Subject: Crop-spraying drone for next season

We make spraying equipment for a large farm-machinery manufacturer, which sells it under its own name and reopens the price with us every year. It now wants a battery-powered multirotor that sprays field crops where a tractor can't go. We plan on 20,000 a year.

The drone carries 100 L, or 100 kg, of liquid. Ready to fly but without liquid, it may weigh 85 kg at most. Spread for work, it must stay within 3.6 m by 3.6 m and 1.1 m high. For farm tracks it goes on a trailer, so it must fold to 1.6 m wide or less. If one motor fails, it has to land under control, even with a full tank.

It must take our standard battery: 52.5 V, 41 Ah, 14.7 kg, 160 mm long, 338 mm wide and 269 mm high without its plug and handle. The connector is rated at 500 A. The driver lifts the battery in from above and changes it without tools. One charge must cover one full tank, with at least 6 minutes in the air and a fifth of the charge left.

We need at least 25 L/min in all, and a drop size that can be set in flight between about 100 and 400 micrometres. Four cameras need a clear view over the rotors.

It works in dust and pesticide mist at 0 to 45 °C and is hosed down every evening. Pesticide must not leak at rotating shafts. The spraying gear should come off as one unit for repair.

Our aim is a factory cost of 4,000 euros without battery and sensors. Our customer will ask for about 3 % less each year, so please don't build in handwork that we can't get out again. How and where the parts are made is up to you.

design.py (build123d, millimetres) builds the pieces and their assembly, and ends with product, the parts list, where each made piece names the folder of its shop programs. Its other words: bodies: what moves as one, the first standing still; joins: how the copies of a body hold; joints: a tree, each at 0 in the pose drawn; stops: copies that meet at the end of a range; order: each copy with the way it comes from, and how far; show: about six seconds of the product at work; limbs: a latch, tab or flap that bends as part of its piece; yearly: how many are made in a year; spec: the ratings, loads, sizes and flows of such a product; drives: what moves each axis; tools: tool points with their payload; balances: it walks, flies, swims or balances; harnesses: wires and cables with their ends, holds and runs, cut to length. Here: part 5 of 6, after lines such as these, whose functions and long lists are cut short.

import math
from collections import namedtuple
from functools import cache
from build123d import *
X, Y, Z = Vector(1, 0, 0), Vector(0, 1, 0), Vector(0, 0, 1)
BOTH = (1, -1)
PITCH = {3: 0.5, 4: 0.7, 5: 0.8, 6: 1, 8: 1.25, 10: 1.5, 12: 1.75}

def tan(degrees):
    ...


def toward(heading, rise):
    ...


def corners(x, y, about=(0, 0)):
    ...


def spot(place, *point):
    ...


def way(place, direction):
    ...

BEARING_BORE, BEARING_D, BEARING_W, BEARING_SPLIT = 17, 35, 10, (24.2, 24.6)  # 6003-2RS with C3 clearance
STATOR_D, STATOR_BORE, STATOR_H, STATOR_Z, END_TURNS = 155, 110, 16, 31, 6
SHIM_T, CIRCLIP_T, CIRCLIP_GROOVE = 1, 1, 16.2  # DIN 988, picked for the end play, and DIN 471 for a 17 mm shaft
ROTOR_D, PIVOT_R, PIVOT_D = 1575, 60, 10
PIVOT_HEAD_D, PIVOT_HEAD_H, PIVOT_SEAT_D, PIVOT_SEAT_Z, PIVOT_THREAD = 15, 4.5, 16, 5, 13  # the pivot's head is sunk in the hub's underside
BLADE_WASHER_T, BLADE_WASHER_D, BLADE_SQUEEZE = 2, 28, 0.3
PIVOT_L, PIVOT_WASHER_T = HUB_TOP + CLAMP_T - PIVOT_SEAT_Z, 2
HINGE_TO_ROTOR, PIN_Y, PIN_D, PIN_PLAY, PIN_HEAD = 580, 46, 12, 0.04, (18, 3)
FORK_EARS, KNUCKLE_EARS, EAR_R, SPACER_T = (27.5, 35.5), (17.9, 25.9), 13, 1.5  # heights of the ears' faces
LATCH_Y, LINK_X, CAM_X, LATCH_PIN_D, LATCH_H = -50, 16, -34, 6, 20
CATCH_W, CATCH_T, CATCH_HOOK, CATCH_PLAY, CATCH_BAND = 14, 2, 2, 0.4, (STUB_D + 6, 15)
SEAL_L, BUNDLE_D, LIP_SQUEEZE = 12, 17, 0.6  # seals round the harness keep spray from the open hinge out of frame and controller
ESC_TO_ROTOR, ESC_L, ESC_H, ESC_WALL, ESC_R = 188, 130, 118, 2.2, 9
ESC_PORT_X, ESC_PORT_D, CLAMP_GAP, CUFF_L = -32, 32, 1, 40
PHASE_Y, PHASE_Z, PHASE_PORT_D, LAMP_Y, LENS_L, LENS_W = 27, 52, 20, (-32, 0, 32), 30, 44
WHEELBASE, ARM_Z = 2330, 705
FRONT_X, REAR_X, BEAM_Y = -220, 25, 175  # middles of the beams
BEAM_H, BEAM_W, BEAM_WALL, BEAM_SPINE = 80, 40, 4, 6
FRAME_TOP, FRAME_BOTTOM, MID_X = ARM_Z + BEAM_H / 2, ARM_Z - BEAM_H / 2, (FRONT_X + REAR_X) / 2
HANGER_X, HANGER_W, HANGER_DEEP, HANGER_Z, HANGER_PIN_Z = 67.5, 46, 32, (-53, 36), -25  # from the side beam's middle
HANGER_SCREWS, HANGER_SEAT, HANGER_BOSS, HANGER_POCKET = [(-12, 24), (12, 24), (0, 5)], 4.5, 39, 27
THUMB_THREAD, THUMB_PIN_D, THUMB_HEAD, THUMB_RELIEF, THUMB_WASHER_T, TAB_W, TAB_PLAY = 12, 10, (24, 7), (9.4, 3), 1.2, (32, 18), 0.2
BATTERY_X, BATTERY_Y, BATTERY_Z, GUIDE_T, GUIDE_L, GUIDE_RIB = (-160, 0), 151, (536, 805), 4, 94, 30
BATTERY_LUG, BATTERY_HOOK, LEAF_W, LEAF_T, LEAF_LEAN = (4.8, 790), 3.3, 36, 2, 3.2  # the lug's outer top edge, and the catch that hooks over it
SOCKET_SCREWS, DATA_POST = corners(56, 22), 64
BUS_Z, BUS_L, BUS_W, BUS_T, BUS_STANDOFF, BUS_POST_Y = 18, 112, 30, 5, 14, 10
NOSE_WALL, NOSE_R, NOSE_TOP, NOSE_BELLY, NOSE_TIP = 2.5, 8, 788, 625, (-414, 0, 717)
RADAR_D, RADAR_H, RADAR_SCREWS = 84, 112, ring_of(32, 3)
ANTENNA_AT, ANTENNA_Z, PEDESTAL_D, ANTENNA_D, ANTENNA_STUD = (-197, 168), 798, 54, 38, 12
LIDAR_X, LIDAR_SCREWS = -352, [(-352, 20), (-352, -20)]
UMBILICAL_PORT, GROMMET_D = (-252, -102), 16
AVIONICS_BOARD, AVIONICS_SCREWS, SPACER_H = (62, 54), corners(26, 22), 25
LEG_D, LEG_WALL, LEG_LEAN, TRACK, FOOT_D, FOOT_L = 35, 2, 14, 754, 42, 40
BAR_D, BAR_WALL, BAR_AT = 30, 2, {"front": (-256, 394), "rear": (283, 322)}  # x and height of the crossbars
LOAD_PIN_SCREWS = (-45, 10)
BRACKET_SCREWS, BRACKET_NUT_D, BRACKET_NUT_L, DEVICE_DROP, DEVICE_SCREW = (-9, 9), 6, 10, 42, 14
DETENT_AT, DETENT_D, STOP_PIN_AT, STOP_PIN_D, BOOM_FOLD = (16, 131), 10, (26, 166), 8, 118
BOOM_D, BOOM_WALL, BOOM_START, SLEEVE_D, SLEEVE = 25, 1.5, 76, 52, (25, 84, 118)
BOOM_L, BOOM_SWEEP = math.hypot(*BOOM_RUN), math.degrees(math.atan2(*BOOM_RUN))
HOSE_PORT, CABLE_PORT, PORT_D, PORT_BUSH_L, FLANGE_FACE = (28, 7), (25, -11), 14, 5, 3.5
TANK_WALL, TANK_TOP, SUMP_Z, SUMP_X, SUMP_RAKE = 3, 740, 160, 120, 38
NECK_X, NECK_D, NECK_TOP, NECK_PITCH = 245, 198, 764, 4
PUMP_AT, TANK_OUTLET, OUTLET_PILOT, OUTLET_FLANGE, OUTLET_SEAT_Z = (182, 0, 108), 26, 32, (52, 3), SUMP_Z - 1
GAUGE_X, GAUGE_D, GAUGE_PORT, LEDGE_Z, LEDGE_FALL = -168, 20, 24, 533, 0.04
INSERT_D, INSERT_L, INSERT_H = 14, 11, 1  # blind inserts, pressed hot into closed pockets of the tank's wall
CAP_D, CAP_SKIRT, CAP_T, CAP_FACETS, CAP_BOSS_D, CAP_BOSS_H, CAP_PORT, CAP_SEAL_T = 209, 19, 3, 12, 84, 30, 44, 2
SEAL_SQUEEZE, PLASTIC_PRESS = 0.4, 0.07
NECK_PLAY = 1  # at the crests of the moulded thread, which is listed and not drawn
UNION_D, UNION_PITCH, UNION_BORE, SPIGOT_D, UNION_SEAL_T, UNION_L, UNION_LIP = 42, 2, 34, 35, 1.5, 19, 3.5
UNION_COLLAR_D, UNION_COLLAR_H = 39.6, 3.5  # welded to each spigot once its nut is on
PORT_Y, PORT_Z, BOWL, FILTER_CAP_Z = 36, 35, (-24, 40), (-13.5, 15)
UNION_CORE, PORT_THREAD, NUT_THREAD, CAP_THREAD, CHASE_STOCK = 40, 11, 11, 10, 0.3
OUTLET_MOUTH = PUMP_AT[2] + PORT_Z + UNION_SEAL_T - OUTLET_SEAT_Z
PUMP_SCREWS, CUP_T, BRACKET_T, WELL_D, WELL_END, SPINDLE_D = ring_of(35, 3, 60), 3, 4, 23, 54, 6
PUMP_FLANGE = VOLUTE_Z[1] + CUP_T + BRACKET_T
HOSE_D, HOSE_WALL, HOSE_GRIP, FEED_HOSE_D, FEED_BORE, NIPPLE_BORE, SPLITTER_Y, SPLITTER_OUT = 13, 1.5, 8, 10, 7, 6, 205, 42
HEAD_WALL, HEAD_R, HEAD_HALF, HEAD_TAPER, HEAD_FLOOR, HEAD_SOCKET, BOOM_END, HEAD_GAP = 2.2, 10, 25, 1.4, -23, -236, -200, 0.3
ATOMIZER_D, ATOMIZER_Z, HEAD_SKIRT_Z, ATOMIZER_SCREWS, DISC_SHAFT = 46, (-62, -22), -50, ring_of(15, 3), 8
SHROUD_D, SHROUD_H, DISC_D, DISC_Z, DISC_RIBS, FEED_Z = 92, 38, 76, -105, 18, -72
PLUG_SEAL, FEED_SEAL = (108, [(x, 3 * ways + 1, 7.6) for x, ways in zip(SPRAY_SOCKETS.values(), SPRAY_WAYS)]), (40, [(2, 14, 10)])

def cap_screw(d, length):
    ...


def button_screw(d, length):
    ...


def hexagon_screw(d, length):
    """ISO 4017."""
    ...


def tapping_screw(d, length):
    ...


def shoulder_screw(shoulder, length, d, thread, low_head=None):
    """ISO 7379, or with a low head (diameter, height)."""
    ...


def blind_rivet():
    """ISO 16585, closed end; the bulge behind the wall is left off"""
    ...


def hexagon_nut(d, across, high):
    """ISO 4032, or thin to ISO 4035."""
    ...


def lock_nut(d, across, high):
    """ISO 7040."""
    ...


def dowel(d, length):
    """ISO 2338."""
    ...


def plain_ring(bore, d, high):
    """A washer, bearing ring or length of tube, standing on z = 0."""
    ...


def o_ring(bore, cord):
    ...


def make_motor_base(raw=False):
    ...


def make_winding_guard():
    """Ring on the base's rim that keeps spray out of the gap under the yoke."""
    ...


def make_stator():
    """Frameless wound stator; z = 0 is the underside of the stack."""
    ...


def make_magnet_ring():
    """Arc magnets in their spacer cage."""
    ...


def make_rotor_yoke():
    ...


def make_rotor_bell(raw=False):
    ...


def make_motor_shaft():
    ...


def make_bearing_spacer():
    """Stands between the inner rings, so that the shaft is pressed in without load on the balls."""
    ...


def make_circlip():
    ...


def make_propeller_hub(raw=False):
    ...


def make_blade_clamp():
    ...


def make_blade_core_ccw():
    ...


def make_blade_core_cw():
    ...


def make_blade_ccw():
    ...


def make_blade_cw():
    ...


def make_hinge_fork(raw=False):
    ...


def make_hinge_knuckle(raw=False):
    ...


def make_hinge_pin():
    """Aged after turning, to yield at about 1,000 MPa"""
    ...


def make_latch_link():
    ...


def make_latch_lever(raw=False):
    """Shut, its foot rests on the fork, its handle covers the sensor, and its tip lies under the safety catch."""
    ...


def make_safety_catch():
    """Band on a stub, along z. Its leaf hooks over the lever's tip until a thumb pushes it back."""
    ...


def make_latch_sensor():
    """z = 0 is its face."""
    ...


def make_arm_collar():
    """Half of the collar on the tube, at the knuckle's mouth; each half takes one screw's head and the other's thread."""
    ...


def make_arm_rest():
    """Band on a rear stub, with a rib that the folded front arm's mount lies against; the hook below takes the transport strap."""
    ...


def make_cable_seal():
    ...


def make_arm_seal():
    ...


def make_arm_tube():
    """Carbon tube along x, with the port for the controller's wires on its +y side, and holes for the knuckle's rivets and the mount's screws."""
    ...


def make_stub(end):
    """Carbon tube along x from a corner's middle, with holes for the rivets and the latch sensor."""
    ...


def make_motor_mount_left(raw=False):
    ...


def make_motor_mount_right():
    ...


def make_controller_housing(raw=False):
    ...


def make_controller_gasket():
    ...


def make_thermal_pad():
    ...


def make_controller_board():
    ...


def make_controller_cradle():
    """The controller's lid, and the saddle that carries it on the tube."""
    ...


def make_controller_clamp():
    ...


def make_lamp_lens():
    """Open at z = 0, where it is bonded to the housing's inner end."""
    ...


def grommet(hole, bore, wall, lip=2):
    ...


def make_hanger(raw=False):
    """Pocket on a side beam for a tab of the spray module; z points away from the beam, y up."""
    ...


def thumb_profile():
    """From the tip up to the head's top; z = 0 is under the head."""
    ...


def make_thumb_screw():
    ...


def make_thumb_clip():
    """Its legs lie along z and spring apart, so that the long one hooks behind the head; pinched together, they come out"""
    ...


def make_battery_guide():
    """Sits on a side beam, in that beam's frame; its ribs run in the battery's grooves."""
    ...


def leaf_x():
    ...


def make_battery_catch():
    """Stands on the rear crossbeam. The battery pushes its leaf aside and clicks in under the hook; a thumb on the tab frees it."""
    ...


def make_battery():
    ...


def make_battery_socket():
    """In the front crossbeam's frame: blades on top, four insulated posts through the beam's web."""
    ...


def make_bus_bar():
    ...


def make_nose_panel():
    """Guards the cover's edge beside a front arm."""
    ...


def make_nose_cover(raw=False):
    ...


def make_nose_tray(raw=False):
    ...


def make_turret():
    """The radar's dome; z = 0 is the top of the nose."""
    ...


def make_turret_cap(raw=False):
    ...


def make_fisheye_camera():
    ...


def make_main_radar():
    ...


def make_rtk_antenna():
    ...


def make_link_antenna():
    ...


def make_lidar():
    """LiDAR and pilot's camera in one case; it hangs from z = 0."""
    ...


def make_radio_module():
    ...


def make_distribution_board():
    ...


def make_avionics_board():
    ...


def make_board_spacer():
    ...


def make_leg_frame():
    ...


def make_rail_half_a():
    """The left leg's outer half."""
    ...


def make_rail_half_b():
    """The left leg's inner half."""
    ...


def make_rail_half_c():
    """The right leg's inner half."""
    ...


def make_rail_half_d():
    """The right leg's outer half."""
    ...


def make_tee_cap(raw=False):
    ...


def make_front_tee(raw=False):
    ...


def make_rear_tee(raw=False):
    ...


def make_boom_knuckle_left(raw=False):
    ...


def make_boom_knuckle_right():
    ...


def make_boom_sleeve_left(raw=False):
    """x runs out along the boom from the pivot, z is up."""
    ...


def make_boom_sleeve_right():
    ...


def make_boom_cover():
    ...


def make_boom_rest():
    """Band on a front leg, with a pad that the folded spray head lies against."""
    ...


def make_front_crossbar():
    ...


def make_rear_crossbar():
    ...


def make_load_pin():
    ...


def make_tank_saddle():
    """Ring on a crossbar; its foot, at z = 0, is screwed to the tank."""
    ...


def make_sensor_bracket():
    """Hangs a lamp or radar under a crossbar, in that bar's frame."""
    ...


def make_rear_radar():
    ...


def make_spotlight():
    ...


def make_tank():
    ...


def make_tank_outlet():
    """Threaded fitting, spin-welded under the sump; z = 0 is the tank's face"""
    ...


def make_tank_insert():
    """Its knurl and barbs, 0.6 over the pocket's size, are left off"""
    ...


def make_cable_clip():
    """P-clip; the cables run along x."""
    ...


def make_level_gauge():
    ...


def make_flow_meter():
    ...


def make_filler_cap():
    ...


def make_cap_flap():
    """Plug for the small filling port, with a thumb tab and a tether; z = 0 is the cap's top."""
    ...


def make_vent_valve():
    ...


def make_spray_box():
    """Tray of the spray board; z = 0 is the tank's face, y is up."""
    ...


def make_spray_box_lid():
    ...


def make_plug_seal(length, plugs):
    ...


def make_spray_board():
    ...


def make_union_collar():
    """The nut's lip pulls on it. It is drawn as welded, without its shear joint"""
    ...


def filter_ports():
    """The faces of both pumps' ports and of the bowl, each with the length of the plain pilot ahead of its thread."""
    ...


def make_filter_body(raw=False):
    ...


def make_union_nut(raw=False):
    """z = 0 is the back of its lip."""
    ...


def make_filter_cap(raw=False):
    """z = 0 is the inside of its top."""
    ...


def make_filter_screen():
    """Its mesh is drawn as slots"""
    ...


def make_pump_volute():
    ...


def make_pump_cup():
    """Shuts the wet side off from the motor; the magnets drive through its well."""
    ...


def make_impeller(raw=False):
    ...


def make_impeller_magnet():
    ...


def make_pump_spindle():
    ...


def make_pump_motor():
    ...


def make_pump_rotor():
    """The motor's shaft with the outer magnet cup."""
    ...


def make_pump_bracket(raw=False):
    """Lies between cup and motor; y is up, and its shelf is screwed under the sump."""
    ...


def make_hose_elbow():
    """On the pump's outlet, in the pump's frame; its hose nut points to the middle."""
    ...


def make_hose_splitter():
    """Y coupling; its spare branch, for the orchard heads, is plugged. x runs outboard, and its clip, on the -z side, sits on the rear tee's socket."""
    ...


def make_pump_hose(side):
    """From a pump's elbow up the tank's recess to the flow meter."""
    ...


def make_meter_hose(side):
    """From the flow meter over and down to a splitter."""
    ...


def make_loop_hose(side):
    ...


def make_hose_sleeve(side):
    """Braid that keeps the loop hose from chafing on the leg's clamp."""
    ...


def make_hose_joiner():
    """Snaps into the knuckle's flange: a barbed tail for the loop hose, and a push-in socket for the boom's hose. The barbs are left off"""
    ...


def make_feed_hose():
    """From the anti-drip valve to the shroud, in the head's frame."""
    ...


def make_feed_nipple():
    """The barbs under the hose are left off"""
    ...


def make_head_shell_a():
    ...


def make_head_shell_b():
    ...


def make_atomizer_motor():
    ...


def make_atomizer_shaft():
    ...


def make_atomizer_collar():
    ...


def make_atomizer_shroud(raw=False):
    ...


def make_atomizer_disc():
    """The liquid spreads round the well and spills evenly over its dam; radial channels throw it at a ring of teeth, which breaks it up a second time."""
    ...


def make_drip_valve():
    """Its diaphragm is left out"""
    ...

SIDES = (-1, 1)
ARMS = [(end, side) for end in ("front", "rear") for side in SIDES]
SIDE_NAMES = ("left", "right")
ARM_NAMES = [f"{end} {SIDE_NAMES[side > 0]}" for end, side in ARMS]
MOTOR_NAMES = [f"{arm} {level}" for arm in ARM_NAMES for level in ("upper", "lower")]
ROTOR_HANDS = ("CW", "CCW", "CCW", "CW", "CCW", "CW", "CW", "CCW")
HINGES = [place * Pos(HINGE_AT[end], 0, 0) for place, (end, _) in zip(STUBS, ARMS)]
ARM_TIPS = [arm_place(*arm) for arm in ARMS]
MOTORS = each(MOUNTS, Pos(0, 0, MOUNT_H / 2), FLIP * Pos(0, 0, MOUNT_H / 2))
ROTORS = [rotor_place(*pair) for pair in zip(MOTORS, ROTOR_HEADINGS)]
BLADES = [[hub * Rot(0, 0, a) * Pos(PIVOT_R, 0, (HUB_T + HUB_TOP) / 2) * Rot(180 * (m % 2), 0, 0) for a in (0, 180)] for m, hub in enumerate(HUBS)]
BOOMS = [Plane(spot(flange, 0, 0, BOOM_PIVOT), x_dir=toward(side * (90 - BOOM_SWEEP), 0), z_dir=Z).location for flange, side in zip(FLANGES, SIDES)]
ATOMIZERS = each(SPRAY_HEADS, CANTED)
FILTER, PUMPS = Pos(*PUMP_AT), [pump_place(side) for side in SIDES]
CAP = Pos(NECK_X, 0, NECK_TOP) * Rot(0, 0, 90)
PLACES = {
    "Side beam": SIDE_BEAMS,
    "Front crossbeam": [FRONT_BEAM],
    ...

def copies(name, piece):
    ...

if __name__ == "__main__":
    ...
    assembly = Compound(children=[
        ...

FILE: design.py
        *copies("Front stub", make_stub("front")),  # Front stub
        *copies("Rear stub", make_stub("rear")),  # Rear stub
        *copies("Corner rivet", blind_rivet()),  # Corner rivet
        *copies("Cable seal", make_cable_seal()),  # Cable seal
        *copies("Arm rest", make_arm_rest()),  # Arm rest
        *copies("Hinge fork", make_hinge_fork()),  # Hinge fork
        *copies("Fork rivet", blind_rivet()),  # Fork rivet
        *copies("Hinge knuckle", make_hinge_knuckle()),  # Hinge knuckle
        *copies("Knuckle rivet", blind_rivet()),  # Knuckle rivet
        *copies("Hinge pin", make_hinge_pin()),  # Hinge pin
        *copies("Hinge spacer", plain_ring(PIN_D + 0.2, 24, SPACER_T)),  # Hinge spacer
        *copies("Hinge washer", plain_ring(6.4, 18, 1.6)),  # Hinge washer
        *copies("Hinge screw", button_screw(6, 12)),  # Hinge screw
        *copies("Latch link", make_latch_link()),  # Latch link
        *copies("Latch lever", make_latch_lever()),  # Latch lever
        *copies("Latch screw", hexagon_screw(5, 12)),  # Latch screw
        *copies("Latch nut", hexagon_nut(5, 8, 2.5)),  # Latch nut
        *copies("Link pin", dowel(6, 20)),  # Link pin
        *copies("Lever pin", dowel(6, 20)),  # Lever pin
        *copies("Latch sensor", make_latch_sensor()),  # Latch sensor
        *copies("Safety catch", make_safety_catch()),  # Safety catch
        *copies("Arm tube", make_arm_tube()),  # Arm tube
        *copies("Arm seal", make_arm_seal()),  # Arm seal
        *copies("Arm collar", make_arm_collar()),  # Arm collar
        *copies("Collar screw", tapping_screw(4.2, 22)),  # Collar screw
        *copies("Motor mount left", make_motor_mount_left()),  # Motor mount left
        *copies("Motor mount right", make_motor_mount_right()),  # Motor mount right
        *copies("Pinch screw", cap_screw(5, 20)),  # Pinch screw
        *copies("Locating screw", button_screw(5, 10)),  # Locating screw
        *copies("Motor screw", button_screw(5, 10)),  # Motor screw
        *copies("Motor base", make_motor_base()),  # Motor base
        *copies("Winding guard", make_winding_guard()),  # Winding guard
        *copies("Stator", make_stator()),  # Stator
        *copies("Bearing outer ring", plain_ring(BEARING_SPLIT[1], BEARING_D, BEARING_W)),  # Bearing outer ring
        *copies("Bearing inner ring", plain_ring(BEARING_BORE, BEARING_SPLIT[0], BEARING_W)),  # Bearing inner ring
        *copies("Bearing spacer", make_bearing_spacer()),  # Bearing spacer
        *copies("Rotor bell", make_rotor_bell()),  # Rotor bell
        *copies("Rotor yoke", make_rotor_yoke()),  # Rotor yoke
        *copies("Magnet ring", make_magnet_ring()),  # Magnet ring
        *copies("Motor shaft", make_motor_shaft()),  # Motor shaft
        *copies("Shaft shim", plain_ring(BEARING_BORE + 0.1, 24, SHIM_T)),  # Shaft shim
        *copies("Circlip", make_circlip()),  # Circlip
        *copies("Propeller hub", make_propeller_hub()),  # Propeller hub
        *copies("Blade clamp", make_blade_clamp()),  # Blade clamp
        *copies("Hub screw", cap_screw(5, 40)),  # Hub screw
        *copies("Blade screw", shoulder_screw(PIVOT_D, PIVOT_L, 8, PIVOT_THREAD, (PIVOT_HEAD_D, PIVOT_HEAD_H))),  # Blade screw
        *copies("Blade washer", plain_ring(PIVOT_D + 0.2, BLADE_WASHER_D, BLADE_WASHER_T + BLADE_SQUEEZE)),  # Blade washer
        *copies("Pivot washer", plain_ring(8.4, 24, PIVOT_WASHER_T)),  # Pivot washer
        *copies("Blade nut", lock_nut(8, 13, 6.8)),  # Blade nut
        *copies("Blade CW", make_blade_cw()),  # Blade CW
        *copies("Blade CCW", make_blade_ccw()),  # Blade CCW
        *copies("Blade core CW", make_blade_core_cw()),  # Blade core CW
        *copies("Blade core CCW", make_blade_core_ccw()),  # Blade core CCW
        *copies("Controller housing", make_controller_housing()),  # Controller housing
        *copies("Controller cradle", make_controller_cradle()),  # Controller cradle
        *copies("Port grommet", plain_ring(BUNDLE_D, ESC_PORT_D + 0.6, 6)),  # Port grommet
        *copies("Controller clamp", make_controller_clamp()),  # Controller clamp
        *copies("Controller gasket", make_controller_gasket()),  # Controller gasket
        *copies("Controller screw", cap_screw(5, 60)),  # Controller screw
        *copies("Controller board", make_controller_board()),  # Controller board
        *copies("Controller board screw", button_screw(3, 8)),  # Controller board screw
        *copies("Thermal pad", make_thermal_pad()),  # Thermal pad
        *copies("Phase grommet", grommet(PHASE_PORT_D, 16, ESC_WALL)),  # Phase grommet
        *copies("Red lens", make_lamp_lens()),  # Red lens
        *copies("Green lens", make_lamp_lens()),  # Green lens
        *copies("Hanger", make_hanger()),  # Hanger
        *copies("Hanger screw", button_screw(5, 10)),  # Hanger screw
        *copies("Thumb screw", make_thumb_screw()),  # Thumb screw
        *copies("Thumb washer", plain_ring(13, 24, THUMB_WASHER_T)),  # Thumb washer
        *copies("Thumb clip", make_thumb_clip()),  # Thumb clip
        *copies("Battery guide", make_battery_guide()),  # Battery guide
        *copies("Guide screw", button_screw(4, 8)),  # Guide screw
        *copies("Battery catch", make_battery_catch()),  # Battery catch
        *copies("Catch screw", button_screw(5, 10)),  # Catch screw
        *copies("Battery", make_battery()),  # Battery
        *copies("Battery socket", make_battery_socket()),  # Battery socket
        *copies("Socket screw", button_screw(5, 12)),  # Socket screw
        *copies("Bus bar", make_bus_bar()),  # Bus bar
        *copies("Bus screw", button_screw(6, 12)),  # Bus screw
        *copies("Terminal screw", button_screw(5, 8)),  # Terminal screw
        *copies("Nose tray", make_nose_tray()),  # Nose tray
        *copies("Nose cover", make_nose_cover()),  # Nose cover
        *copies("Tray screw", button_screw(4, 8)),  # Tray screw
        *copies("Cover screw", button_screw(4, 8)),  # Cover screw
        *copies("Nose panel", make_nose_panel()),  # Nose panel
        *copies("Panel screw", button_screw(3, 8)),  # Panel screw
        *copies("Panel nut", hexagon_nut(3, 5.5, 2.4)),  # Panel nut
        *copies("Front screw", button_screw(3, 8)),  # Front screw
        *copies("Front nut", hexagon_nut(3, 5.5, 2.4)),  # Front nut
        *copies("Nose grommet", grommet(GROMMET_D, 10, NOSE_WALL)),  # Nose grommet
        *copies("Turret", make_turret()),  # Turret
        *copies("Turret cap", make_turret_cap()),  # Turret cap
        *copies("Turret screw", tapping_screw(3.5, 13)),  # Turret screw
        *copies("Fisheye camera", make_fisheye_camera()),  # Fisheye camera
        *copies("Main radar", make_main_radar()),  # Main radar
        *copies("Radar screw", button_screw(4, 10)),  # Radar screw
        *copies("RTK antenna", make_rtk_antenna()),  # RTK antenna
        *copies("Link antenna", make_link_antenna()),  # Link antenna
        *copies("Antenna nut", hexagon_nut(ANTENNA_STUD, 18, 6)),  # Antenna nut
        *copies("Lidar", make_lidar()),  # Lidar
        *copies("Lidar screw", button_screw(4, 10)),  # Lidar screw
        *copies("Radio module", make_radio_module()),  # Radio module
        *copies("Radio screw", button_screw(4, 8)),  # Radio screw
        *copies("Distribution board", make_distribution_board()),  # Distribution board
        *copies("Board screw", tapping_screw(2.9, 9.5)),  # Board screw
        *copies("Board spacer", make_board_spacer()),  # Board spacer
        *copies("Avionics board", make_avionics_board()),  # Avionics board
        *copies("Spacer screw", button_screw(3, 8)),  # Spacer screw
        *copies("Leg frame", make_leg_frame()),  # Leg frame
        *copies("Foot", plain_ring(LEG_D, FOOT_D, FOOT_L)),  # Foot
        *copies("Boom rest", make_boom_rest()),  # Boom rest
        *copies("Rail half A", make_rail_half_a()),  # Rail half A
        *copies("Rail half B", make_rail_half_b()),  # Rail half B
        *copies("Rail half C", make_rail_half_c()),  # Rail half C
        *copies("Rail half D", make_rail_half_d()),  # Rail half D
        *copies("Leg bolt", cap_screw(5, 55)),  # Leg bolt
        *copies("Leg nut", lock_nut(5, 8, 4.7)),  # Leg nut
        *copies("Front tee", make_front_tee()),  # Front tee
        *copies("Rear tee", make_rear_tee()),  # Rear tee
        *copies("Tee cap", make_tee_cap()),  # Tee cap
        *copies("Boom knuckle left", make_boom_knuckle_left()),  # Boom knuckle left
        *copies("Boom knuckle right", make_boom_knuckle_right()),  # Boom knuckle right
        *copies("Tee screw", cap_screw(5, 16)),  # Tee screw
        *copies("Front crossbar", make_front_crossbar()),  # Front crossbar
        *copies("Rear crossbar", make_rear_crossbar()),  # Rear crossbar
        *copies("Load pin", make_load_pin()),  # Load pin
        *copies("Load pin screw", button_screw(5, 12)),  # Load pin screw
        *copies("Tank saddle", make_tank_saddle()),  # Tank saddle
        *copies("Saddle screw", button_screw(4, 16)),  # Saddle screw
        *copies("Sensor bracket", make_sensor_bracket()),  # Sensor bracket
        *copies("Bracket nut", plain_ring(4, BRACKET_NUT_D, BRACKET_NUT_L)),  # Bracket nut
        *copies("Bracket screw", button_screw(4, 12)),  # Bracket screw
        *copies("Spotlight", make_spotlight()),  # Spotlight
        *copies("Rear radar", make_rear_radar()),  # Rear radar
        *copies("Device screw", button_screw(4, 10)),  # Device screw
        *copies("Tank", make_tank()),  # Tank
        *copies("Tank outlet", make_tank_outlet()),  # Tank outlet
        *copies("Tank insert", make_tank_insert()),  # Tank insert
        *copies("Tank screw", button_screw(5, 12)),  # Tank screw
        *copies("Cable clip", make_cable_clip()),  # Cable clip
        *copies("Gauge bush", grommet(GAUGE_PORT, GAUGE_D - 0.8, TANK_WALL, lip=1)),  # Gauge bush
        *copies("Level gauge", make_level_gauge()),  # Level gauge
        *copies("Flow meter", make_flow_meter()),  # Flow meter
        *copies("Filler cap", make_filler_cap()),  # Filler cap
        *copies("Cap seal", plain_ring(NECK_D - 18, NECK_D + 2 * NECK_PLAY, CAP_SEAL_T + SEAL_SQUEEZE)),  # Cap seal
        *copies("Cap flap", make_cap_flap()),  # Cap flap
        *copies("Vent valve", make_vent_valve()),  # Vent valve
        *copies("Spray box", make_spray_box()),  # Spray box
        *copies("Spray box lid", make_spray_box_lid()),  # Spray box lid
        *copies("Plug seal", make_plug_seal(*PLUG_SEAL)),  # Plug seal
        *copies("Feed seal", make_plug_seal(*FEED_SEAL)),  # Feed seal
        *copies("Spray board", make_spray_board()),  # Spray board
        *copies("Lid screw", tapping_screw(2.9, 25)),  # Lid screw
        *copies("Filter body", make_filter_body()),  # Filter body
        *copies("Filter screen", make_filter_screen()),  # Filter screen
        *copies("Filter cap", make_filter_cap()),  # Filter cap
        *copies("Union nut", make_union_nut()),  # Union nut
        *copies("Union collar", make_union_collar()),  # Union collar
        *copies("Union seal", plain_ring(26, UNION_COLLAR_D, UNION_SEAL_T + SEAL_SQUEEZE)),  # Union seal
        *copies("Pump volute", make_pump_volute()),  # Pump volute
        *copies("Pump cup", make_pump_cup()),  # Pump cup
        *copies("Pump O-ring", o_ring(55, 2)),  # Pump O-ring
        *copies("Pump spindle", make_pump_spindle()),  # Pump spindle
        *copies("Impeller", make_impeller()),  # Impeller
        *copies("Impeller magnet", make_impeller_magnet()),  # Impeller magnet
        *copies("Pump motor", make_pump_motor()),  # Pump motor
        *copies("Pump rotor", make_pump_rotor()),  # Pump rotor
        *copies("Pump screw", cap_screw(4, 30)),  # Pump screw
        *copies("Pump bracket", make_pump_bracket()),  # Pump bracket
        *copies("Hose elbow", make_hose_elbow()),  # Hose elbow
        *copies("Hose splitter", make_hose_splitter()),  # Hose splitter
        *copies("Blanking plug", dowel(HOSE_D, 12)),  # Blanking plug
        *copies("Pump hose left", make_pump_hose(-1)),  # Pump hose left
        *copies("Pump hose right", make_pump_hose(1)),  # Pump hose right
        *copies("Meter hose left", make_meter_hose(-1)),  # Meter hose left
        *copies("Meter hose right", make_meter_hose(1)),  # Meter hose right
        *copies("Loop hose left", make_loop_hose(-1)),  # Loop hose left
        *copies("Loop hose right", make_loop_hose(1)),  # Loop hose right
        *copies("Hose joiner", make_hose_joiner()),  # Hose joiner
        *copies("Cable bush", plain_ring(9, PORT_D + 0.5, PORT_BUSH_L)),  # Cable bush
        *copies("Hose clip", plain_ring(HOSE_D, HOSE_D + 1.2, 7)),  # Hose clip
        *copies("Hose sleeve left", make_hose_sleeve(-1)),  # Hose sleeve left
        *copies("Hose sleeve right", make_hose_sleeve(1)),  # Hose sleeve right
        *copies("Boom sleeve left", make_boom_sleeve_left()),  # Boom sleeve left
        *copies("Boom sleeve right", make_boom_sleeve_right()),  # Boom sleeve right
        *copies("Boom bush", plain_ring(27, 31, 4)),  # Boom bush
        *copies("Boom cover", make_boom_cover()),  # Boom cover
        *copies("Boom pivot", shoulder_screw(8, 10, 6, 7)),  # Boom pivot
        *copies("Boom washer", plain_ring(8.4, 16, 1.6)),  # Boom washer
        *copies("Boom detent", dowel(DETENT_D, 16)),  # Boom detent
        *copies("Boom stop pin", dowel(8, 16)),  # Boom stop pin
        *copies("Boom tube", plain_ring(BOOM_D - 2 * BOOM_WALL, BOOM_D, BOOM_L + BOOM_END - BOOM_START)),  # Boom tube
        *copies("Head shell A", make_head_shell_a()),  # Head shell A
        *copies("Head shell B", make_head_shell_b()),  # Head shell B
        *copies("Head screw", tapping_screw(2.9, 25)),  # Head screw
        *copies("Drip valve", make_drip_valve()),  # Drip valve
        *copies("Feed hose", make_feed_hose()),  # Feed hose
        *copies("Feed nipple", make_feed_nipple()),  # Feed nipple
        *copies("Atomizer motor", make_atomizer_motor()),  # Atomizer motor
        *copies("Atomizer shaft", make_atomizer_shaft()),  # Atomizer shaft
        *copies("Atomizer collar", make_atomizer_collar()),  # Atomizer collar
        *copies("Atomizer shroud", make_atomizer_shroud()),  # Atomizer shroud
        *copies("Shroud screw", button_screw(3, 8)),  # Shroud screw
        *copies("Atomizer disc", make_atomizer_disc()),  # Atomizer disc
        *copies("Disc screw", button_screw(4, 10)),  # Disc screw
    ])

# ---------------------------------------------------------------- the product


def made(folder, material, finish, **words):
    return {"folder": folder, "material": material, "finish": finish, **words}


def bought(name, material, finish, grams, **words):
    return {"bought": name, "material": material, "finish": finish, "grams": grams, **words}


def standard(name):
    """Screws in metal threads go in with thread locker"""
    return {"bought": name, "material": "stainless steel 304", "finish": "stainless steel"}


def thread(d, start, end, male=False, pitch=None):
    return {"male": male, "d": d, "pitch": pitch or PITCH[d], "from": start, "to": end}


def tapped(d, places, z0, z1):
    return [thread(d, (x, y, z0), (x, y, z1)) for x, y in places]


CAST, WROUGHT, NYLON, STAINLESS, HARD_STAINLESS = "aluminium A380", "aluminium 6061-T6", "PA6-GF30", "stainless steel 304", "stainless steel 420"
BLACK_PAINT, PALE_PAINT, BLACK, GREY, ORANGE = "#1d1e21 paint", "#c9cbcd paint", "#1b1c1e plastic", "#b4b8bf plastic", "#ee7a3a plastic"
CARBON, HOSE = "#232428 plastic", "#cfe0e2 plastic"
ROTOR_MOTOR = "frameless BLDC motor 155 x 16, 36 slots and 42 NdFeB magnets, 60 rpm/V, 52 V 4 kW"
PUMP_MOTOR = "sealed BLDC pump motor 52 V 150 W, 9000 rpm, with driver and magnet coupling"
ATOMIZER_MOTOR = "sealed BLDC atomizer motor 52 V 250 W, 12000 rpm, with driver"
BLIND_RIVET = bought("closed-end blind rivet ISO 16585, 4.8 x 9.5", STAINLESS, "stainless steel", 2)
TANK_THREADS = [thread(NECK_D, (NECK_X, 0, NECK_TOP), (NECK_X, 0, NECK_TOP - CAP_SKIRT), True, NECK_PITCH)]
FILTER_THREADS = [thread(UNION_D, face.origin, face.origin - face.z_dir * (pilot + PORT_THREAD), True, UNION_PITCH) for face, pilot in filter_ports()]
SOCKET_THREADS = ([thread(6, (x, BEAM_W / 2 - BUS_STANDOFF, z), (x, BEAM_W / 2, z)) for x, z in corners(BUS_POST_Y, BUS_Z)]
                  + [thread(5, (x, BEAM_W / 2, z), (x, BEAM_W / 2 + 12, z)) for x, z in SOCKET_SCREWS])

PIECES = {
    "Side beam": made("side_beam", WROUGHT, PALE_PAINT),
    "Front crossbeam": made("front_crossbeam", WROUGHT, PALE_PAINT),
    "Rear crossbeam": made("rear_crossbeam", WROUGHT, PALE_PAINT),
    "Front corner": made("front_corner", CAST, BLACK_PAINT),
    "Rear corner": made("rear_corner", CAST, "#9a9da1 paint"),
    "Beam screw": standard("ISO7380 M6x12"),
    "Front stub": bought("carbon fibre tube 60 x 55, cut to 246 and drilled", "carbon fibre", CARBON, 175),
    "Rear stub": bought("carbon fibre tube 60 x 55, cut to 389 and drilled", "carbon fibre", CARBON, 275),
    "Corner rivet": BLIND_RIVET,
    "Cable seal": made("cable_seal", "TPE", "black rubber"),
    "Arm rest": made("arm_rest", NYLON, BLACK),
    "Hinge fork": made("hinge_fork", CAST, BLACK_PAINT),
    "Fork rivet": BLIND_RIVET,
    "Hinge knuckle": made("hinge_knuckle", CAST, BLACK_PAINT),
    "Knuckle rivet": BLIND_RIVET,
    "Hinge pin": made("hinge_pin", "stainless steel 17-4PH", "stainless steel"),
    "Hinge spacer": bought("acetal thrust washer 12 x 24 x 1.5", "acetal (POM)", BLACK, 1),
    "Hinge washer": bought("large washer ISO 7093, 6.4 x 18 x 1.6", STAINLESS, "stainless steel", 3),
    "Hinge screw": standard("ISO7380 M6x12"),
    "Latch link": made("latch_link", HARD_STAINLESS, "stainless steel"),
    "Latch lever": made("latch_lever", HARD_STAINLESS, "blackened steel"),
    "Latch screw": {"bought": "ISO4017 M5x12"},
    "Latch nut": {"bought": "ISO4035 M5"},
    "Link pin": standard("ISO2338 6x20"),
    "Lever pin": standard("ISO2338 6x20"),
    "Latch sensor": bought("inductive proximity sensor 12 V, 8 x 16, flush, range 2 mm", "PBT-GF30", ORANGE, 4),
    "Safety catch": made("safety_catch", "PA6", ORANGE),
    "Arm tube": bought("carbon fibre tube 55 x 50, cut to 524, with a 32 mm port, drilled for rivets and screws", "carbon fibre", CARBON, 330),
    "Arm seal": made("arm_seal", "TPE", "black rubber"),
    "Arm collar": made("arm_collar", NYLON, BLACK),
    "Collar screw": standard("TAPPING 4.2x22"),
    "Motor mount left": made("motor_mount_left", CAST, BLACK_PAINT),
    "Motor mount right": made("motor_mount_right", CAST, BLACK_PAINT),
    "Pinch screw": standard("ISO4762 M5x20"),
    "Locating screw": standard("ISO7380 M5x10"),
    "Motor screw": standard("ISO7380 M5x10"),
    "Motor base": made("motor_base", CAST, PALE_PAINT),
    "Winding guard": made("winding_guard", NYLON, BLACK),
    "Stator": bought(ROTOR_MOTOR, "copper", "#3b2c24 paint", 950),
    "Bearing outer ring": {"bought": "BEARING 6003"},
    "Bearing inner ring": {"bought": "BEARING 6003"},
    "Bearing spacer": made("bearing_spacer", WROUGHT, "aluminium"),
    "Rotor bell": made("rotor_bell", CAST, "#7c8085 paint"),
    "Rotor yoke": made("rotor_yoke", "mild steel S235", PALE_PAINT),
    "Magnet ring": bought(ROTOR_MOTOR, "steel", "nickel", 195),
    "Motor shaft": made("motor_shaft", "alloy steel 42CrMo4", "nickel"),
    "Shaft shim": bought("shim washer DIN 988 17 x 24 x 1", "steel", "blackened steel", 2),
    "Circlip": bought("circlip DIN 471 17 x 1", "spring steel", "blackened steel", 1, flexible=True),
    "Propeller hub": made("propeller_hub", WROUGHT, "aluminium"),
    "Blade clamp": made("blade_clamp", WROUGHT, "black anodised aluminium"),
    "Hub screw": standard("ISO4762 M5x40"),
    "Blade screw": bought("low-head shoulder screw 10 x 25, M8, class 12.9", "steel", "blackened steel", 26, threads=[thread(8, -Z * PIVOT_L, -Z * (PIVOT_L + PIVOT_THREAD), True)]),
    "Blade washer": bought("PTFE-faced rubber friction washer 10.2 x 28 x 2.3", "rubber EPDM", "black rubber", 2),
    "Pivot washer": bought("large washer ISO 7093, 8.4 x 24 x 2", "steel", "blackened steel", 6),
    "Blade nut": {"bought": "ISO7040 M8", "finish": "blackened steel"},
    "Blade CW": made("blade_cw", NYLON, "#3d4149 plastic"),
    "Blade CCW": made("blade_ccw", NYLON, "#3d4149 plastic"),
    "Blade core CW": made("blade_core_cw", NYLON, "#3d4149 plastic"),
    "Blade core CCW": made("blade_core_ccw", NYLON, "#3d4149 plastic"),
    "Controller housing": made("controller_housing", CAST, "#a9acb0 paint"),
    "Controller cradle": made("controller_cradle", NYLON, BLACK),
    "Port grommet": bought("rubber cable bush 32 x 17 x 6", "rubber EPDM", "black rubber", 4),
    "Controller clamp": made("controller_clamp", NYLON, BLACK),
    "Controller gasket": made("controller_gasket", "silicone", "black rubber"),
    "Controller screw": standard("ISO4762 M5x60"),
    "Controller board": made("controller_board", "FR4", "green plastic"),
    "Controller board screw": standard("ISO7380 M3x8"),
    "Thermal pad": made("thermal_pad", "silicone", "grey rubber"),
    "Phase grommet": bought("rubber grommet 20 x 16", "rubber EPDM", "black rubber", 1),
    "Red lens": made("lamp_lens", "PC", "#e2453c plastic"),
    "Green lens": made("lamp_lens", "PC", "#22b573 plastic"),
    "Hanger": made("hanger", CAST, BLACK_PAINT, threads=tapped(THUMB_THREAD, [(0, HANGER_PIN_Z)], HANGER_BOSS, HANGER_POCKET)),
    "Hanger screw": standard("ISO7380 M5x10"),
    "Thumb screw": made("thumb_screw", STAINLESS, "stainless steel", threads=[thread(THUMB_THREAD, -Z * THUMB_RELIEF[1], Z * thumb_profile()[2][1], True)]),
    "Thumb washer": bought("curved spring washer 13 x 24 x 1.2", STAINLESS, "stainless steel", 3),
    "Thumb clip": bought("spring wire locking clip 1 x 39, with hooked end", STAINLESS, "stainless steel", 0.4, flexible=True),
    "Battery guide": made("battery_guide", NYLON, "#d4d6d8 plastic"),
    "Guide screw": standard("ISO7380 M4x8"),
    "Battery catch": made("battery_catch", "acetal (POM)", BLACK),
    "Catch screw": standard("ISO7380 M5x10"),
    "Battery": bought("flight battery, lithium 14S 52.5 V 41 Ah, with protection, thermistors and power switch", "PC-ABS", "#9b9fa3 plastic", 14700),
    "Battery socket": bought("battery blade connector 60 V 500 A with data contacts", "PBT-GF30", BLACK, 420, threads=SOCKET_THREADS),
    "Socket screw": standard("ISO7380 M5x12"),
    "Bus bar": made("bus_bar", "copper", "tin"),
    "Bus screw": standard("ISO7380 M6x12"),
    "Terminal screw": standard("ISO7380 M5x8"),
    "Nose tray": made("nose_tray", "ASA", GREY),
    "Nose cover": made("nose_cover", "ASA", GREY),
    "Tray screw": standard("ISO7380 M4x8"),
    "Cover screw": standard("ISO7380 M4x8"),
    "Nose panel": made("nose_panel", "ASA", GREY),
    "Panel screw": standard("ISO7380 M3x8"),
    "Panel nut": {"bought": "ISO4032 M3"},
    "Front screw": standard("ISO7380 M3x8"),
    "Front nut": {"bought": "ISO4032 M3"},
    "Nose grommet": bought("rubber grommet 16 x 10", "rubber EPDM", "black rubber", 1),
    "Turret": made("turret", "ASA", "#9a9ea8 plastic"),
    "Turret cap": made("turret_cap", "ASA", "#9a9ea8 plastic"),
    "Turret screw": standard("TAPPING 3.5x13"),
    "Fisheye camera": bought("fisheye camera module 14 mm, 5 V 0.5 W", "PC", BLACK, 6),
    "Main radar": bought("rotating millimetre-wave radar with camera hub and Ethernet port, 24 V 15 W", "PC", "dark grey plastic", 480, threads=tapped(4, RADAR_SCREWS, 0, 10)),
    "Radar screw": standard("ISO7380 M4x10"),
    "RTK antenna": bought("helical GNSS RTK antenna with M12 stud", "ASA", "#9a9ea8 plastic", 35, threads=[thread(12, (0, 0, 0), (0, 0, -12), True, 1.75)]),
    "Link antenna": bought("adhesive dipole antenna 2.4 and 5.8 GHz, 56 x 14", "FR4", BLACK, 3),
    "Antenna nut": {"bought": "ISO4035 M12"},
    "Lidar": bought("LiDAR and pilot camera unit with Ethernet port, 12 V 8 W", WROUGHT, "#63676b paint", 190, threads=tapped(4, [(0, y) for _, y in LIDAR_SCREWS], 0, -10)),
    "Lidar screw": standard("ISO7380 M4x10"),
    "Radio module": bought("video and control radio with two Ethernet ports and dual RTK receiver, 12 V 6 W", WROUGHT, "black anodised aluminium", 95),
    "Radio screw": standard("ISO7380 M4x8"),
    "Distribution board": made("distribution_board", "FR4", "green plastic"),
    "Board screw": standard("TAPPING 2.9x9.5"),
    "Board spacer": bought("hexagon spacer M3 x 25", "brass C360", "nickel", 4, threads=tapped(3, [(0, 0)], 0, SPACER_H)),
    "Avionics board": made("avionics_board", "FR4", "green plastic"),
    "Spacer screw": standard("ISO7380 M3x8"),
    "Leg frame": made("leg_frame", WROUGHT, BLACK_PAINT),
    "Foot": bought("slit rubber skid sleeve 35 x 42 x 40", "rubber EPDM", "black rubber", 20),
    "Boom rest": made("boom_rest", NYLON, BLACK),
    "Rail half A": made("rail_half_a", CAST, BLACK_PAINT),
    "Rail half B": made("rail_half_b", CAST, BLACK_PAINT),
    "Rail half C": made("rail_half_c", CAST, BLACK_PAINT),
    "Rail half D": made("rail_half_d", CAST, BLACK_PAINT),
    "Leg bolt": standard("ISO4762 M5x55"),
    "Leg nut": {"bought": "ISO7040 M5"},
    "Front tee": made("front_tee", CAST, BLACK_PAINT),
    "Rear tee": made("rear_tee", CAST, BLACK_PAINT),
    "Tee cap": made("tee_cap", CAST, BLACK_PAINT),
    "Boom knuckle left": made("boom_knuckle_left", CAST, BLACK_PAINT),
    "Boom knuckle right": made("boom_knuckle_right", CAST, BLACK_PAINT),
    "Tee screw": standard("ISO4762 M5x16"),
    "Front crossbar": made("front_crossbar", WROUGHT, BLACK_PAINT),
    "Rear crossbar": made("rear_crossbar", WROUGHT, BLACK_PAINT),
    "Load pin": bought("shear pin load cell 75 kg, 30 x 80", "aluminium 7075-T6", "aluminium", 125, threads=tapped(5, [(x, 0) for x in LOAD_PIN_SCREWS], 0, BAR_D / 2)),
    "Load pin screw": standard("ISO7380 M5x12"),
    "Tank saddle": made("tank_saddle", NYLON, BLACK),
    "Saddle screw": standard("ISO7380 M4x16"),
    "Sensor bracket": made("sensor_bracket", NYLON, BLACK),
    "Bracket nut": bought("flush rivet nut M4", STAINLESS, "stainless steel", 1, threads=tapped(4, [(0, 0)], 0, BRACKET_NUT_L)),
    "Bracket screw": standard("ISO7380 M4x12"),
    "Spotlight": bought("LED spotlight 24 V 12 W, sealed", CAST, BLACK_PAINT, 140, threads=tapped(4, [(s * DEVICE_SCREW, 0) for s in BOTH], 0, 9)),
    "Rear radar": bought("rear millimetre-wave radar 12 V 3 W", "PBT-GF30", "#45484c plastic", 70, threads=tapped(4, [(s * DEVICE_SCREW, 0) for s in BOTH], 0, 9)),
    "Device screw": standard("ISO7380 M4x10"),
    "Tank": made("tank", "HDPE", "#eceae2 plastic", threads=TANK_THREADS),
    "Tank outlet": bought("spin-weld tank fitting, M42 x 2 male, flat face", "HDPE", BLACK, 16, threads=[thread(UNION_D, Z * OUTLET_MOUTH, -Z * OUTLET_FLANGE[1], True, UNION_PITCH)]),
    "Tank insert": bought("blind heat-set insert M5, 14 x 12, knurled, flange 20", STAINLESS, "stainless steel", 15, threads=tapped(5, [(0, 0)], INSERT_H, 1 - INSERT_L)),
    "Tank screw": standard("ISO7380 M5x12"),
    "Cable clip": bought("P-clip 11 mm", "PA6", BLACK, 2),
    "Gauge bush": bought("rubber tank grommet 24 x 19.2", "rubber FKM", "black rubber", 4),
    "Level gauge": bought("ultrasonic level gauge 12 V, sealed", "PP", BLACK, 25),
    "Flow meter": bought("two-channel electromagnetic flow meter 12 V, 2 x 20 L/min", "PP-GF30", BLACK, 230),
    "Filler cap": made("filler_cap", "PP", "#7d838c plastic", threads=[thread(NECK_D, (0, 0, 0), (0, 0, -CAP_SKIRT), pitch=NECK_PITCH)]),
    "Cap seal": bought("flat seal 180 x 200 x 2.4", "rubber EPDM", "black rubber", 12),
    "Cap flap": made("cap_flap", "TPE", ORANGE),
    "Vent valve": bought("tank breather valve 8 mm", "PP", "#8d8a84 plastic", 2),
    "Spray box": made("spray_box", NYLON, BLACK),
    "Spray box lid": made("spray_box_lid", NYLON, BLACK),
    "Plug seal": made("plug_seal", "foam", "black rubber"),
    "Feed seal": made("feed_seal", "foam", "black rubber"),
    "Spray board": made("spray_board", "FR4", "green plastic"),
    "Lid screw": standard("TAPPING 2.9x25"),
    "Filter body": made("filter_body", "PP", BLACK, threads=FILTER_THREADS),
    "Filter screen": bought("filter screen, 50 mesh, 29 x 61", "stainless steel 316", "stainless steel", 12),
    "Filter cap": made("filter_cap", "PP", BLACK, threads=[thread(UNION_D, (0, 0, FILTER_CAP_Z[0] + CAP_THREAD), (0, 0, FILTER_CAP_Z[0]), pitch=UNION_PITCH)]),
    "Union nut": made("union_nut", "PP-GF30", "#34363a plastic", threads=[thread(UNION_D, (0, 0, UNION_L - NUT_THREAD), (0, 0, UNION_L), pitch=UNION_PITCH)]),
    "Union collar": made("union_collar", "PP", BLACK),
    "Union seal": bought("flat seal 26 x 39.6 x 1.9", "rubber FKM", "black rubber", 2),
    "Pump volute": made("pump_volute", "PP", BLACK),
    "Pump cup": made("pump_cup", "PP-GF30", BLACK),
    "Pump O-ring": {"bought": "ORING 55x2", "material": "rubber FKM"},
    "Pump spindle": bought("ceramic pump spindle 6 x 37 with thrust head and flat", "ceramic", "white plastic", 4),
    "Impeller": made("impeller", "PP-GF30", "#d8d4c8 plastic"),
    "Impeller magnet": bought("encapsulated four-pole ring magnet 21 x 12 x 15 with a flat", "steel", BLACK, 22),
    "Pump motor": bought(PUMP_MOTOR, CAST, BLACK_PAINT, 300, threads=tapped(4, PUMP_SCREWS, PUMP_FLANGE, PUMP_FLANGE + 6)),
    "Pump rotor": bought(PUMP_MOTOR, "steel", "steel", 110),
    "Pump screw": standard("ISO4762 M4x30"),
    "Pump bracket": made("pump_bracket", NYLON, BLACK),
    "Hose elbow": bought("snap-on hose elbow 17 to 13 with O-ring and wing nut", "PP", BLACK, 9),
    "Hose splitter": bought("Y hose coupling 13 mm with pipe clip", "PP", BLACK, 30),
    "Blanking plug": bought("blanking plug 13 mm", "PP", BLACK, 1),
    "Pump hose left": bought("corrugated hose 13 x 10, 233 long", "LDPE", HOSE, 12, flexible=True),
    "Pump hose right": bought("corrugated hose 13 x 10, 233 long", "LDPE", HOSE, 12, flexible=True),
    "Meter hose left": bought("corrugated hose 13 x 10, 420 long", "LDPE", HOSE, 21, flexible=True),
    "Meter hose right": bought("corrugated hose 13 x 10, 420 long", "LDPE", HOSE, 21, flexible=True),
    "Loop hose left": bought("corrugated hose 13 x 10, 140 long", "LDPE", HOSE, 6, flexible=True),
    "Loop hose right": bought("corrugated hose 13 x 10, 140 long", "LDPE", HOSE, 6, flexible=True),
    "Hose joiner": bought("snap-in bulkhead hose elbow 145 degrees, barb 10 to push-in 10", "PP", BLACK, 4),
    "Cable bush": bought("rubber cable bush 14 x 9 x 5", "rubber EPDM", "black rubber", 1),
    "Hose clip": bought("ear clamp 13.3 x 7", STAINLESS, "stainless steel", 2, flexible=True),
    "Hose sleeve left": bought("braided sleeve 13, 60 long", "PET", BLACK, 1, flexible=True),
    "Hose sleeve right": bought("braided sleeve 13, 60 long", "PET", BLACK, 1, flexible=True),
    "Boom sleeve left": made("boom_sleeve_left", CAST, BLACK_PAINT),
    "Boom sleeve right": made("boom_sleeve_right", CAST, BLACK_PAINT),

    "Boom bush": bought("rubber edge bush 31 x 27 x 4", "rubber EPDM", "black rubber", 1),
    "Boom cover": made("boom_cover", NYLON, BLACK),
    "Boom pivot": bought("shoulder screw ISO 7379 8 x 10, M6 cut to 7", STAINLESS, "stainless steel", 10, threads=[thread(6, (0, 0, -10), (0, 0, -17), True)]),
    "Boom washer": {"bought": "ISO7089 M8"},
    "Boom detent": bought("ball spring plunger M10 x 16, 6 mm ball, 55 to 105 N", STAINLESS, "blackened steel", 6, threads=[thread(DETENT_D, (0, 0, 1), (0, 0, 16), True)]),
    "Boom stop pin": standard("ISO2338 8x16"),
    "Boom tube": bought("carbon fibre tube 25 x 22, cut to 356", "carbon fibre", CARBON, 60),
    "Head shell A": made("head_shell_a", NYLON, "#2c2e32 plastic"),
    "Head shell B": made("head_shell_b", NYLON, "#2c2e32 plastic"),
    "Head screw": standard("TAPPING 2.9x25"),
    "Drip valve": bought("diaphragm anti-drip valve 10 mm, 0.3 bar", "PP", BLACK, 22),
    "Feed hose": bought("hose 10 x 7, 85 long", "LDPE", HOSE, 3, flexible=True),
    "Feed nipple": bought("snap-in hose nipple 8 to 7", "stainless steel 316", "stainless steel", 3),
    "Atomizer motor": bought(ATOMIZER_MOTOR, WROUGHT, BLACK_PAINT, 215, threads=tapped(3, ATOMIZER_SCREWS, ATOMIZER_Z[0], ATOMIZER_Z[0] + 7)),
    "Atomizer shaft": bought(ATOMIZER_MOTOR, STAINLESS, "stainless steel", 26, threads=tapped(4, [(0, 0)], DISC_Z + 3, DISC_Z + 13)),
    "Atomizer collar": made("atomizer_collar", "PP", ORANGE),
    "Atomizer shroud": made("atomizer_shroud", "PP", BLACK),
    "Shroud screw": standard("ISO7380 M3x8"),
    "Atomizer disc": made("atomizer_disc", "PP-GF30", BLACK),
    "Disc screw": standard("ISO7380 M4x10"),
}


def named(*pieces, share=(0, 1)):
    """The copies of these pieces; share = (k, n) takes the k-th of n equal lots, such as those of one arm."""
    k, n = share
    return [f"{piece}-{i + 1}" for piece in pieces for count in [len(PLACES[piece]) // n] for i in range(k * count, (k + 1) * count)]


def lot(k, n):
    return lambda *pieces: named(*pieces, share=(k, n))


def place_of(copy):
    piece, _, number = copy.rpartition("-")
    return PLACES[piece][int(number) - 1]


def blades_of(m, name="Blade"):
    return named(f"{name} {ROTOR_HANDS[m]}", share=(m // 2, 4))


def joined(first, second, how):
    """Joins each copy of the first list to the one of the second that it belongs to."""
    return [[copy, second[k * len(second) // len(first)], how] for k, copy in enumerate(first)]


def hinge(name, on, place, at=(0, 0, 0), axis=Z, **words):
    return {"name": name, "type": "hinge", "on": on, "moves": name, "at": spot(place, *at), "axis": way(place, axis), **words}


def limb(name, copy, box, root, axis, angle):
    return {"name": name, "of": copy, "box": box, "at": spot(place_of(copy), *root), "axis": way(place_of(copy), axis), "range": [0, angle]}


def stowed(k):
    """The angles of an arm's rotors and blades that lay all four blades back along the arm."""
    rotors, blades = {}, {}
    aim = way(ARM_TIPS[k], toward(180 + ARMS[k][1] * STOW_TURN[ARMS[k][0]], 0))
    for m in (2 * k, 2 * k + 1):
        turn = way(ROTORS[m], Y * (1, -1)[m % 2]).get_signed_angle(aim, way(MOTORS[m], spin_axis(m)))
        rotors[f"{MOTOR_NAMES[m]} rotor"] = round(turn)
        blades |= {f"{MOTOR_NAMES[m]} blade {b}": s * BLADE_STOWED for b, s in zip((1, 2), BOTH)}
    return rotors, blades


def spin_axis(m):
    return Z if ROTOR_HANDS[m - m % 2] == "CCW" else -Z


def unlatched(k):
    rotors, blades = stowed(k)
    return rotors | blades | {f"{ARM_NAMES[k]} lever": LEVER_OPEN, f"{ARM_NAMES[k]} link": LINK_OPEN}


# The front arms fold first. A loose strap then ties each side's arms and blades to its arm rest; it is not drawn
LEAF_OPEN, CATCH_OPEN, LEVER_OPEN, LEVER_STOP, LINK_OPEN, ARM_FOLD = 5.5, 8, 120, 123, 57, {"front": 137.5, "rear": 138.5}
BLADE_LEAD, BLADE_LAG, BLADE_STOWED = 127, (100.5, 125), 93  # upper blades lag until they meet the bell
STOW_TURN = {"front": 14, "rear": 7}
ROTOR_RPM, PUMP_RPM, DISC_RPM = 3150, 9000, 12000  # a rotor's is its bare motor's; with the propeller it hovers at 1550 and ends at 2100
CORNER_COPIES, STUB_COPIES, LENSES = named("Front corner", "Rear corner"), named("Front stub", "Rear stub"), named("Red lens", "Green lens")
MOUNT_COPIES = [f"Motor mount {side}-{n}" for n in (1, 2) for side in SIDE_NAMES]
KNUCKLES, SLEEVES = named("Boom knuckle left", "Boom knuckle right"), named("Boom sleeve left", "Boom sleeve right")
TEE_COPIES, CAP_COPIES, BAR_COPIES = named("Front tee", "Rear tee"), named("Tee cap") + KNUCKLES, named("Front crossbar", "Rear crossbar")
PUMP_HOSES, METER_HOSES, LOOP_HOSES = (named(f"{name} hose left", f"{name} hose right") for name in ("Pump", "Meter", "Loop"))

BODIES, JOINTS, STOPS, DRIVES, LIMBS = {"frame": named("Side beam")}, [], [], [], []
for k, arm in enumerate(ARM_NAMES):
    own, end = lot(k, 4), ARMS[k][0]
    catch, lever, link, fold = (f"{arm} {part}" for part in ("catch", "lever", "link", "arm"))
    ready = unlatched(k) | (unlatched(k - 2) | {f"{ARM_NAMES[k - 2]} arm": ARM_FOLD["front"]} if end == "rear" else unlatched(k + 2))
    BODIES[link], BODIES[lever] = own("Latch link"), own("Latch lever", "Lever pin")
    BODIES[fold] = [LENSES[k], MOUNT_COPIES[k], *own("Hinge knuckle", "Knuckle rivet", "Link pin", "Arm tube", "Arm seal", "Arm collar", "Collar screw", "Pinch screw",
                                    "Motor screw", "Motor base", "Winding guard", "Stator", "Bearing outer ring", "Controller housing", "Controller cradle",
                                    "Controller clamp", "Controller gasket", "Controller screw", "Controller board", "Controller board screw", "Thermal pad",
                                    "Phase grommet", "Port grommet", "Locating screw")]
    JOINTS += [hinge(fold, "frame", HINGES[k], (0, PIN_Y, 0), range=[0, ARM_FOLD[end]], after=ready, holds_by=own("Latch lever", "Latch screw")[:2]),
               hinge(link, fold, HINGES[k], (LINK_X, LATCH_Y, 0), range=[0, LINK_OPEN], after={lever: LEVER_OPEN}, holds_by="hand"),
               hinge(lever, link, HINGES[k], (CAM_X, LATCH_Y, 0), range=[0, LEVER_STOP], after={catch: CATCH_OPEN}, holds_by=own("Latch lever", "Safety catch"))]
    root = -CATCH_BAND[0] / 2 - 3
    LIMBS.append(limb(catch, f"Safety catch-{k + 1}", [(-CATCH_W, -80, -1), (CATCH_W, root, 8)], (0, root, CATCH_T / 2), X, CATCH_OPEN))
    STOPS += [{"joint": fold, "at": 0, "between": own("Hinge knuckle", "Hinge fork")},
              {"joint": fold, "at": ARM_FOLD[end], "between": [MOUNT_COPIES[k], f"Arm rest-{k + 1}"] if end == "front" else own("Hinge knuckle", "Hinge fork")}]
for m, motor in enumerate(MOTOR_NAMES):
    own, rotor = lot(m, 8), f"{motor} rotor"
    BODIES[rotor] = own("Rotor bell", "Rotor yoke", "Magnet ring", "Motor shaft", "Bearing inner ring", "Bearing spacer", "Shaft shim", "Circlip",
                        "Propeller hub", "Blade clamp", "Hub screw", "Blade screw", "Blade washer", "Pivot washer", "Blade nut")
    JOINTS.append(hinge(rotor, f"{ARM_NAMES[m // 2]} arm", MOTORS[m], (0, 0, STATOR_Z), spin_axis(m)))
    DRIVES.append({"joint": rotor, "by": own("Stator", "Magnet ring"), "rated": 16, "peak": 30, "speed": 6 * ROTOR_RPM})
    swing = [-BLADE_LAG[m % 2], BLADE_LEAD] if ROTOR_HANDS[m] == "CCW" else [-BLADE_LEAD, BLADE_LAG[m % 2]]
    for b, blade in enumerate(blades_of(m)):
        BODIES[f"{motor} blade {b + 1}"] = [blade, blades_of(m, "Blade core")[b]]
        JOINTS.append(hinge(f"{motor} blade {b + 1}", rotor, BLADES[m][b], range=swing, holds_by=[own("Blade washer")[b], blade]))
for k, side in enumerate(SIDE_NAMES):
    own, boom, atomizer, pump = lot(k, 2), f"{side} boom", f"{side} atomizer", f"{side} pump"
    BODIES[boom] = [SLEEVES[k], *own("Boom pivot", "Boom washer", "Boom bush", "Boom cover", "Boom tube", "Head shell A", "Head shell B", "Head screw",
                                     "Drip valve", "Feed hose", "Feed nipple", "Atomizer motor", "Atomizer collar", "Atomizer shroud", "Shroud screw")]
    BODIES[atomizer], BODIES[pump] = own("Atomizer shaft", "Atomizer disc", "Disc screw"), own("Pump rotor", "Impeller", "Impeller magnet")
    JOINTS += [hinge(boom, "frame", BOOMS[k], axis=SIDES[k] * Z, range=[0, BOOM_FOLD], holds_by=[own("Boom detent")[0], SLEEVES[k]]),
               hinge(atomizer, boom, ATOMIZERS[k], (0, 0, ATOMIZER_Z[0])), hinge(pump, "frame", PUMPS[k], (0, 0, PUMP_FLANGE), -Z)]
    STOPS += [{"joint": boom, "at": 0, "between": [SLEEVES[k], own("Boom stop pin")[0]]},
              {"joint": boom, "at": BOOM_FOLD, "between": own(f"Head shell {'BA'[k]}", "Boom rest")}]
    DRIVES += [{"joint": atomizer, "by": own("Atomizer motor", "Atomizer shaft"), "rated": 0.2, "peak": 0.4, "speed": 6 * DISC_RPM},
               {"joint": pump, "by": own("Pump motor", "Pump rotor"), "rated": 0.16, "peak": 0.3, "speed": 6 * PUMP_RPM}]
BODIES["cap"], BODIES["battery"] = named("Filler cap", "Cap seal", "Cap flap", "Vent valve"), named("Battery")
JOINTS += [{"name": "cap", "type": "screw", "on": "frame", "moves": "cap", "at": CAP.position, "axis": Z, "pitch": NECK_PITCH, "range": [0, 1800], "comes_out": True},
           {"name": "battery", "type": "slide", "on": "frame", "moves": "battery", "at": (MID_X, 0, ARM_Z), "axis": Z, "range": [0, 280], "comes_out": True,
            "after": {"battery catch": LEAF_OPEN}, "holds_by": "hand"}]
# The battery is lifted by its handle; let go, it drops onto its guides, where the catch locks it
STOPS.append({"joint": "battery", "at": 0, "between": ["Battery-1", "Battery guide-1"]})
LEAF_ROOT = (leaf_x() + 40 * tan(LEAF_LEAN) + LEAF_T / 2, 0, FRAME_TOP + GUIDE_T + 2)
LIMBS.append(limb("battery catch", "Battery catch-1", [(0, -LEAF_W, LEAF_ROOT[2]), (REAR_X, LEAF_W, BATTERY_LUG[1] + 30)], LEAF_ROOT, Y, LEAF_OPEN))

JOINS = [
    *joined(STUB_COPIES, CORNER_COPIES, "glue"), *joined(STUB_COPIES, named("Hinge fork"), "glue"), *joined(named("Arm rest"), STUB_COPIES[2:], "glue"),
    *joined(named("Corner rivet"), CORNER_COPIES, "crimp"), *joined(named("Fork rivet"), named("Hinge fork"), "crimp"),
    *joined(named("Knuckle rivet"), named("Hinge knuckle"), "crimp"), *joined(named("Safety catch"), STUB_COPIES, "glue"),
    *joined(CORNER_COPIES, named("Front crossbeam", "Rear crossbeam"), "glue"), *joined(CORNER_COPIES, 2 * named("Side beam"), "glue"),
    *joined(named("Cable seal"), STUB_COPIES, "press"), *joined(named("Port grommet"), named("Controller cradle"), "press"),
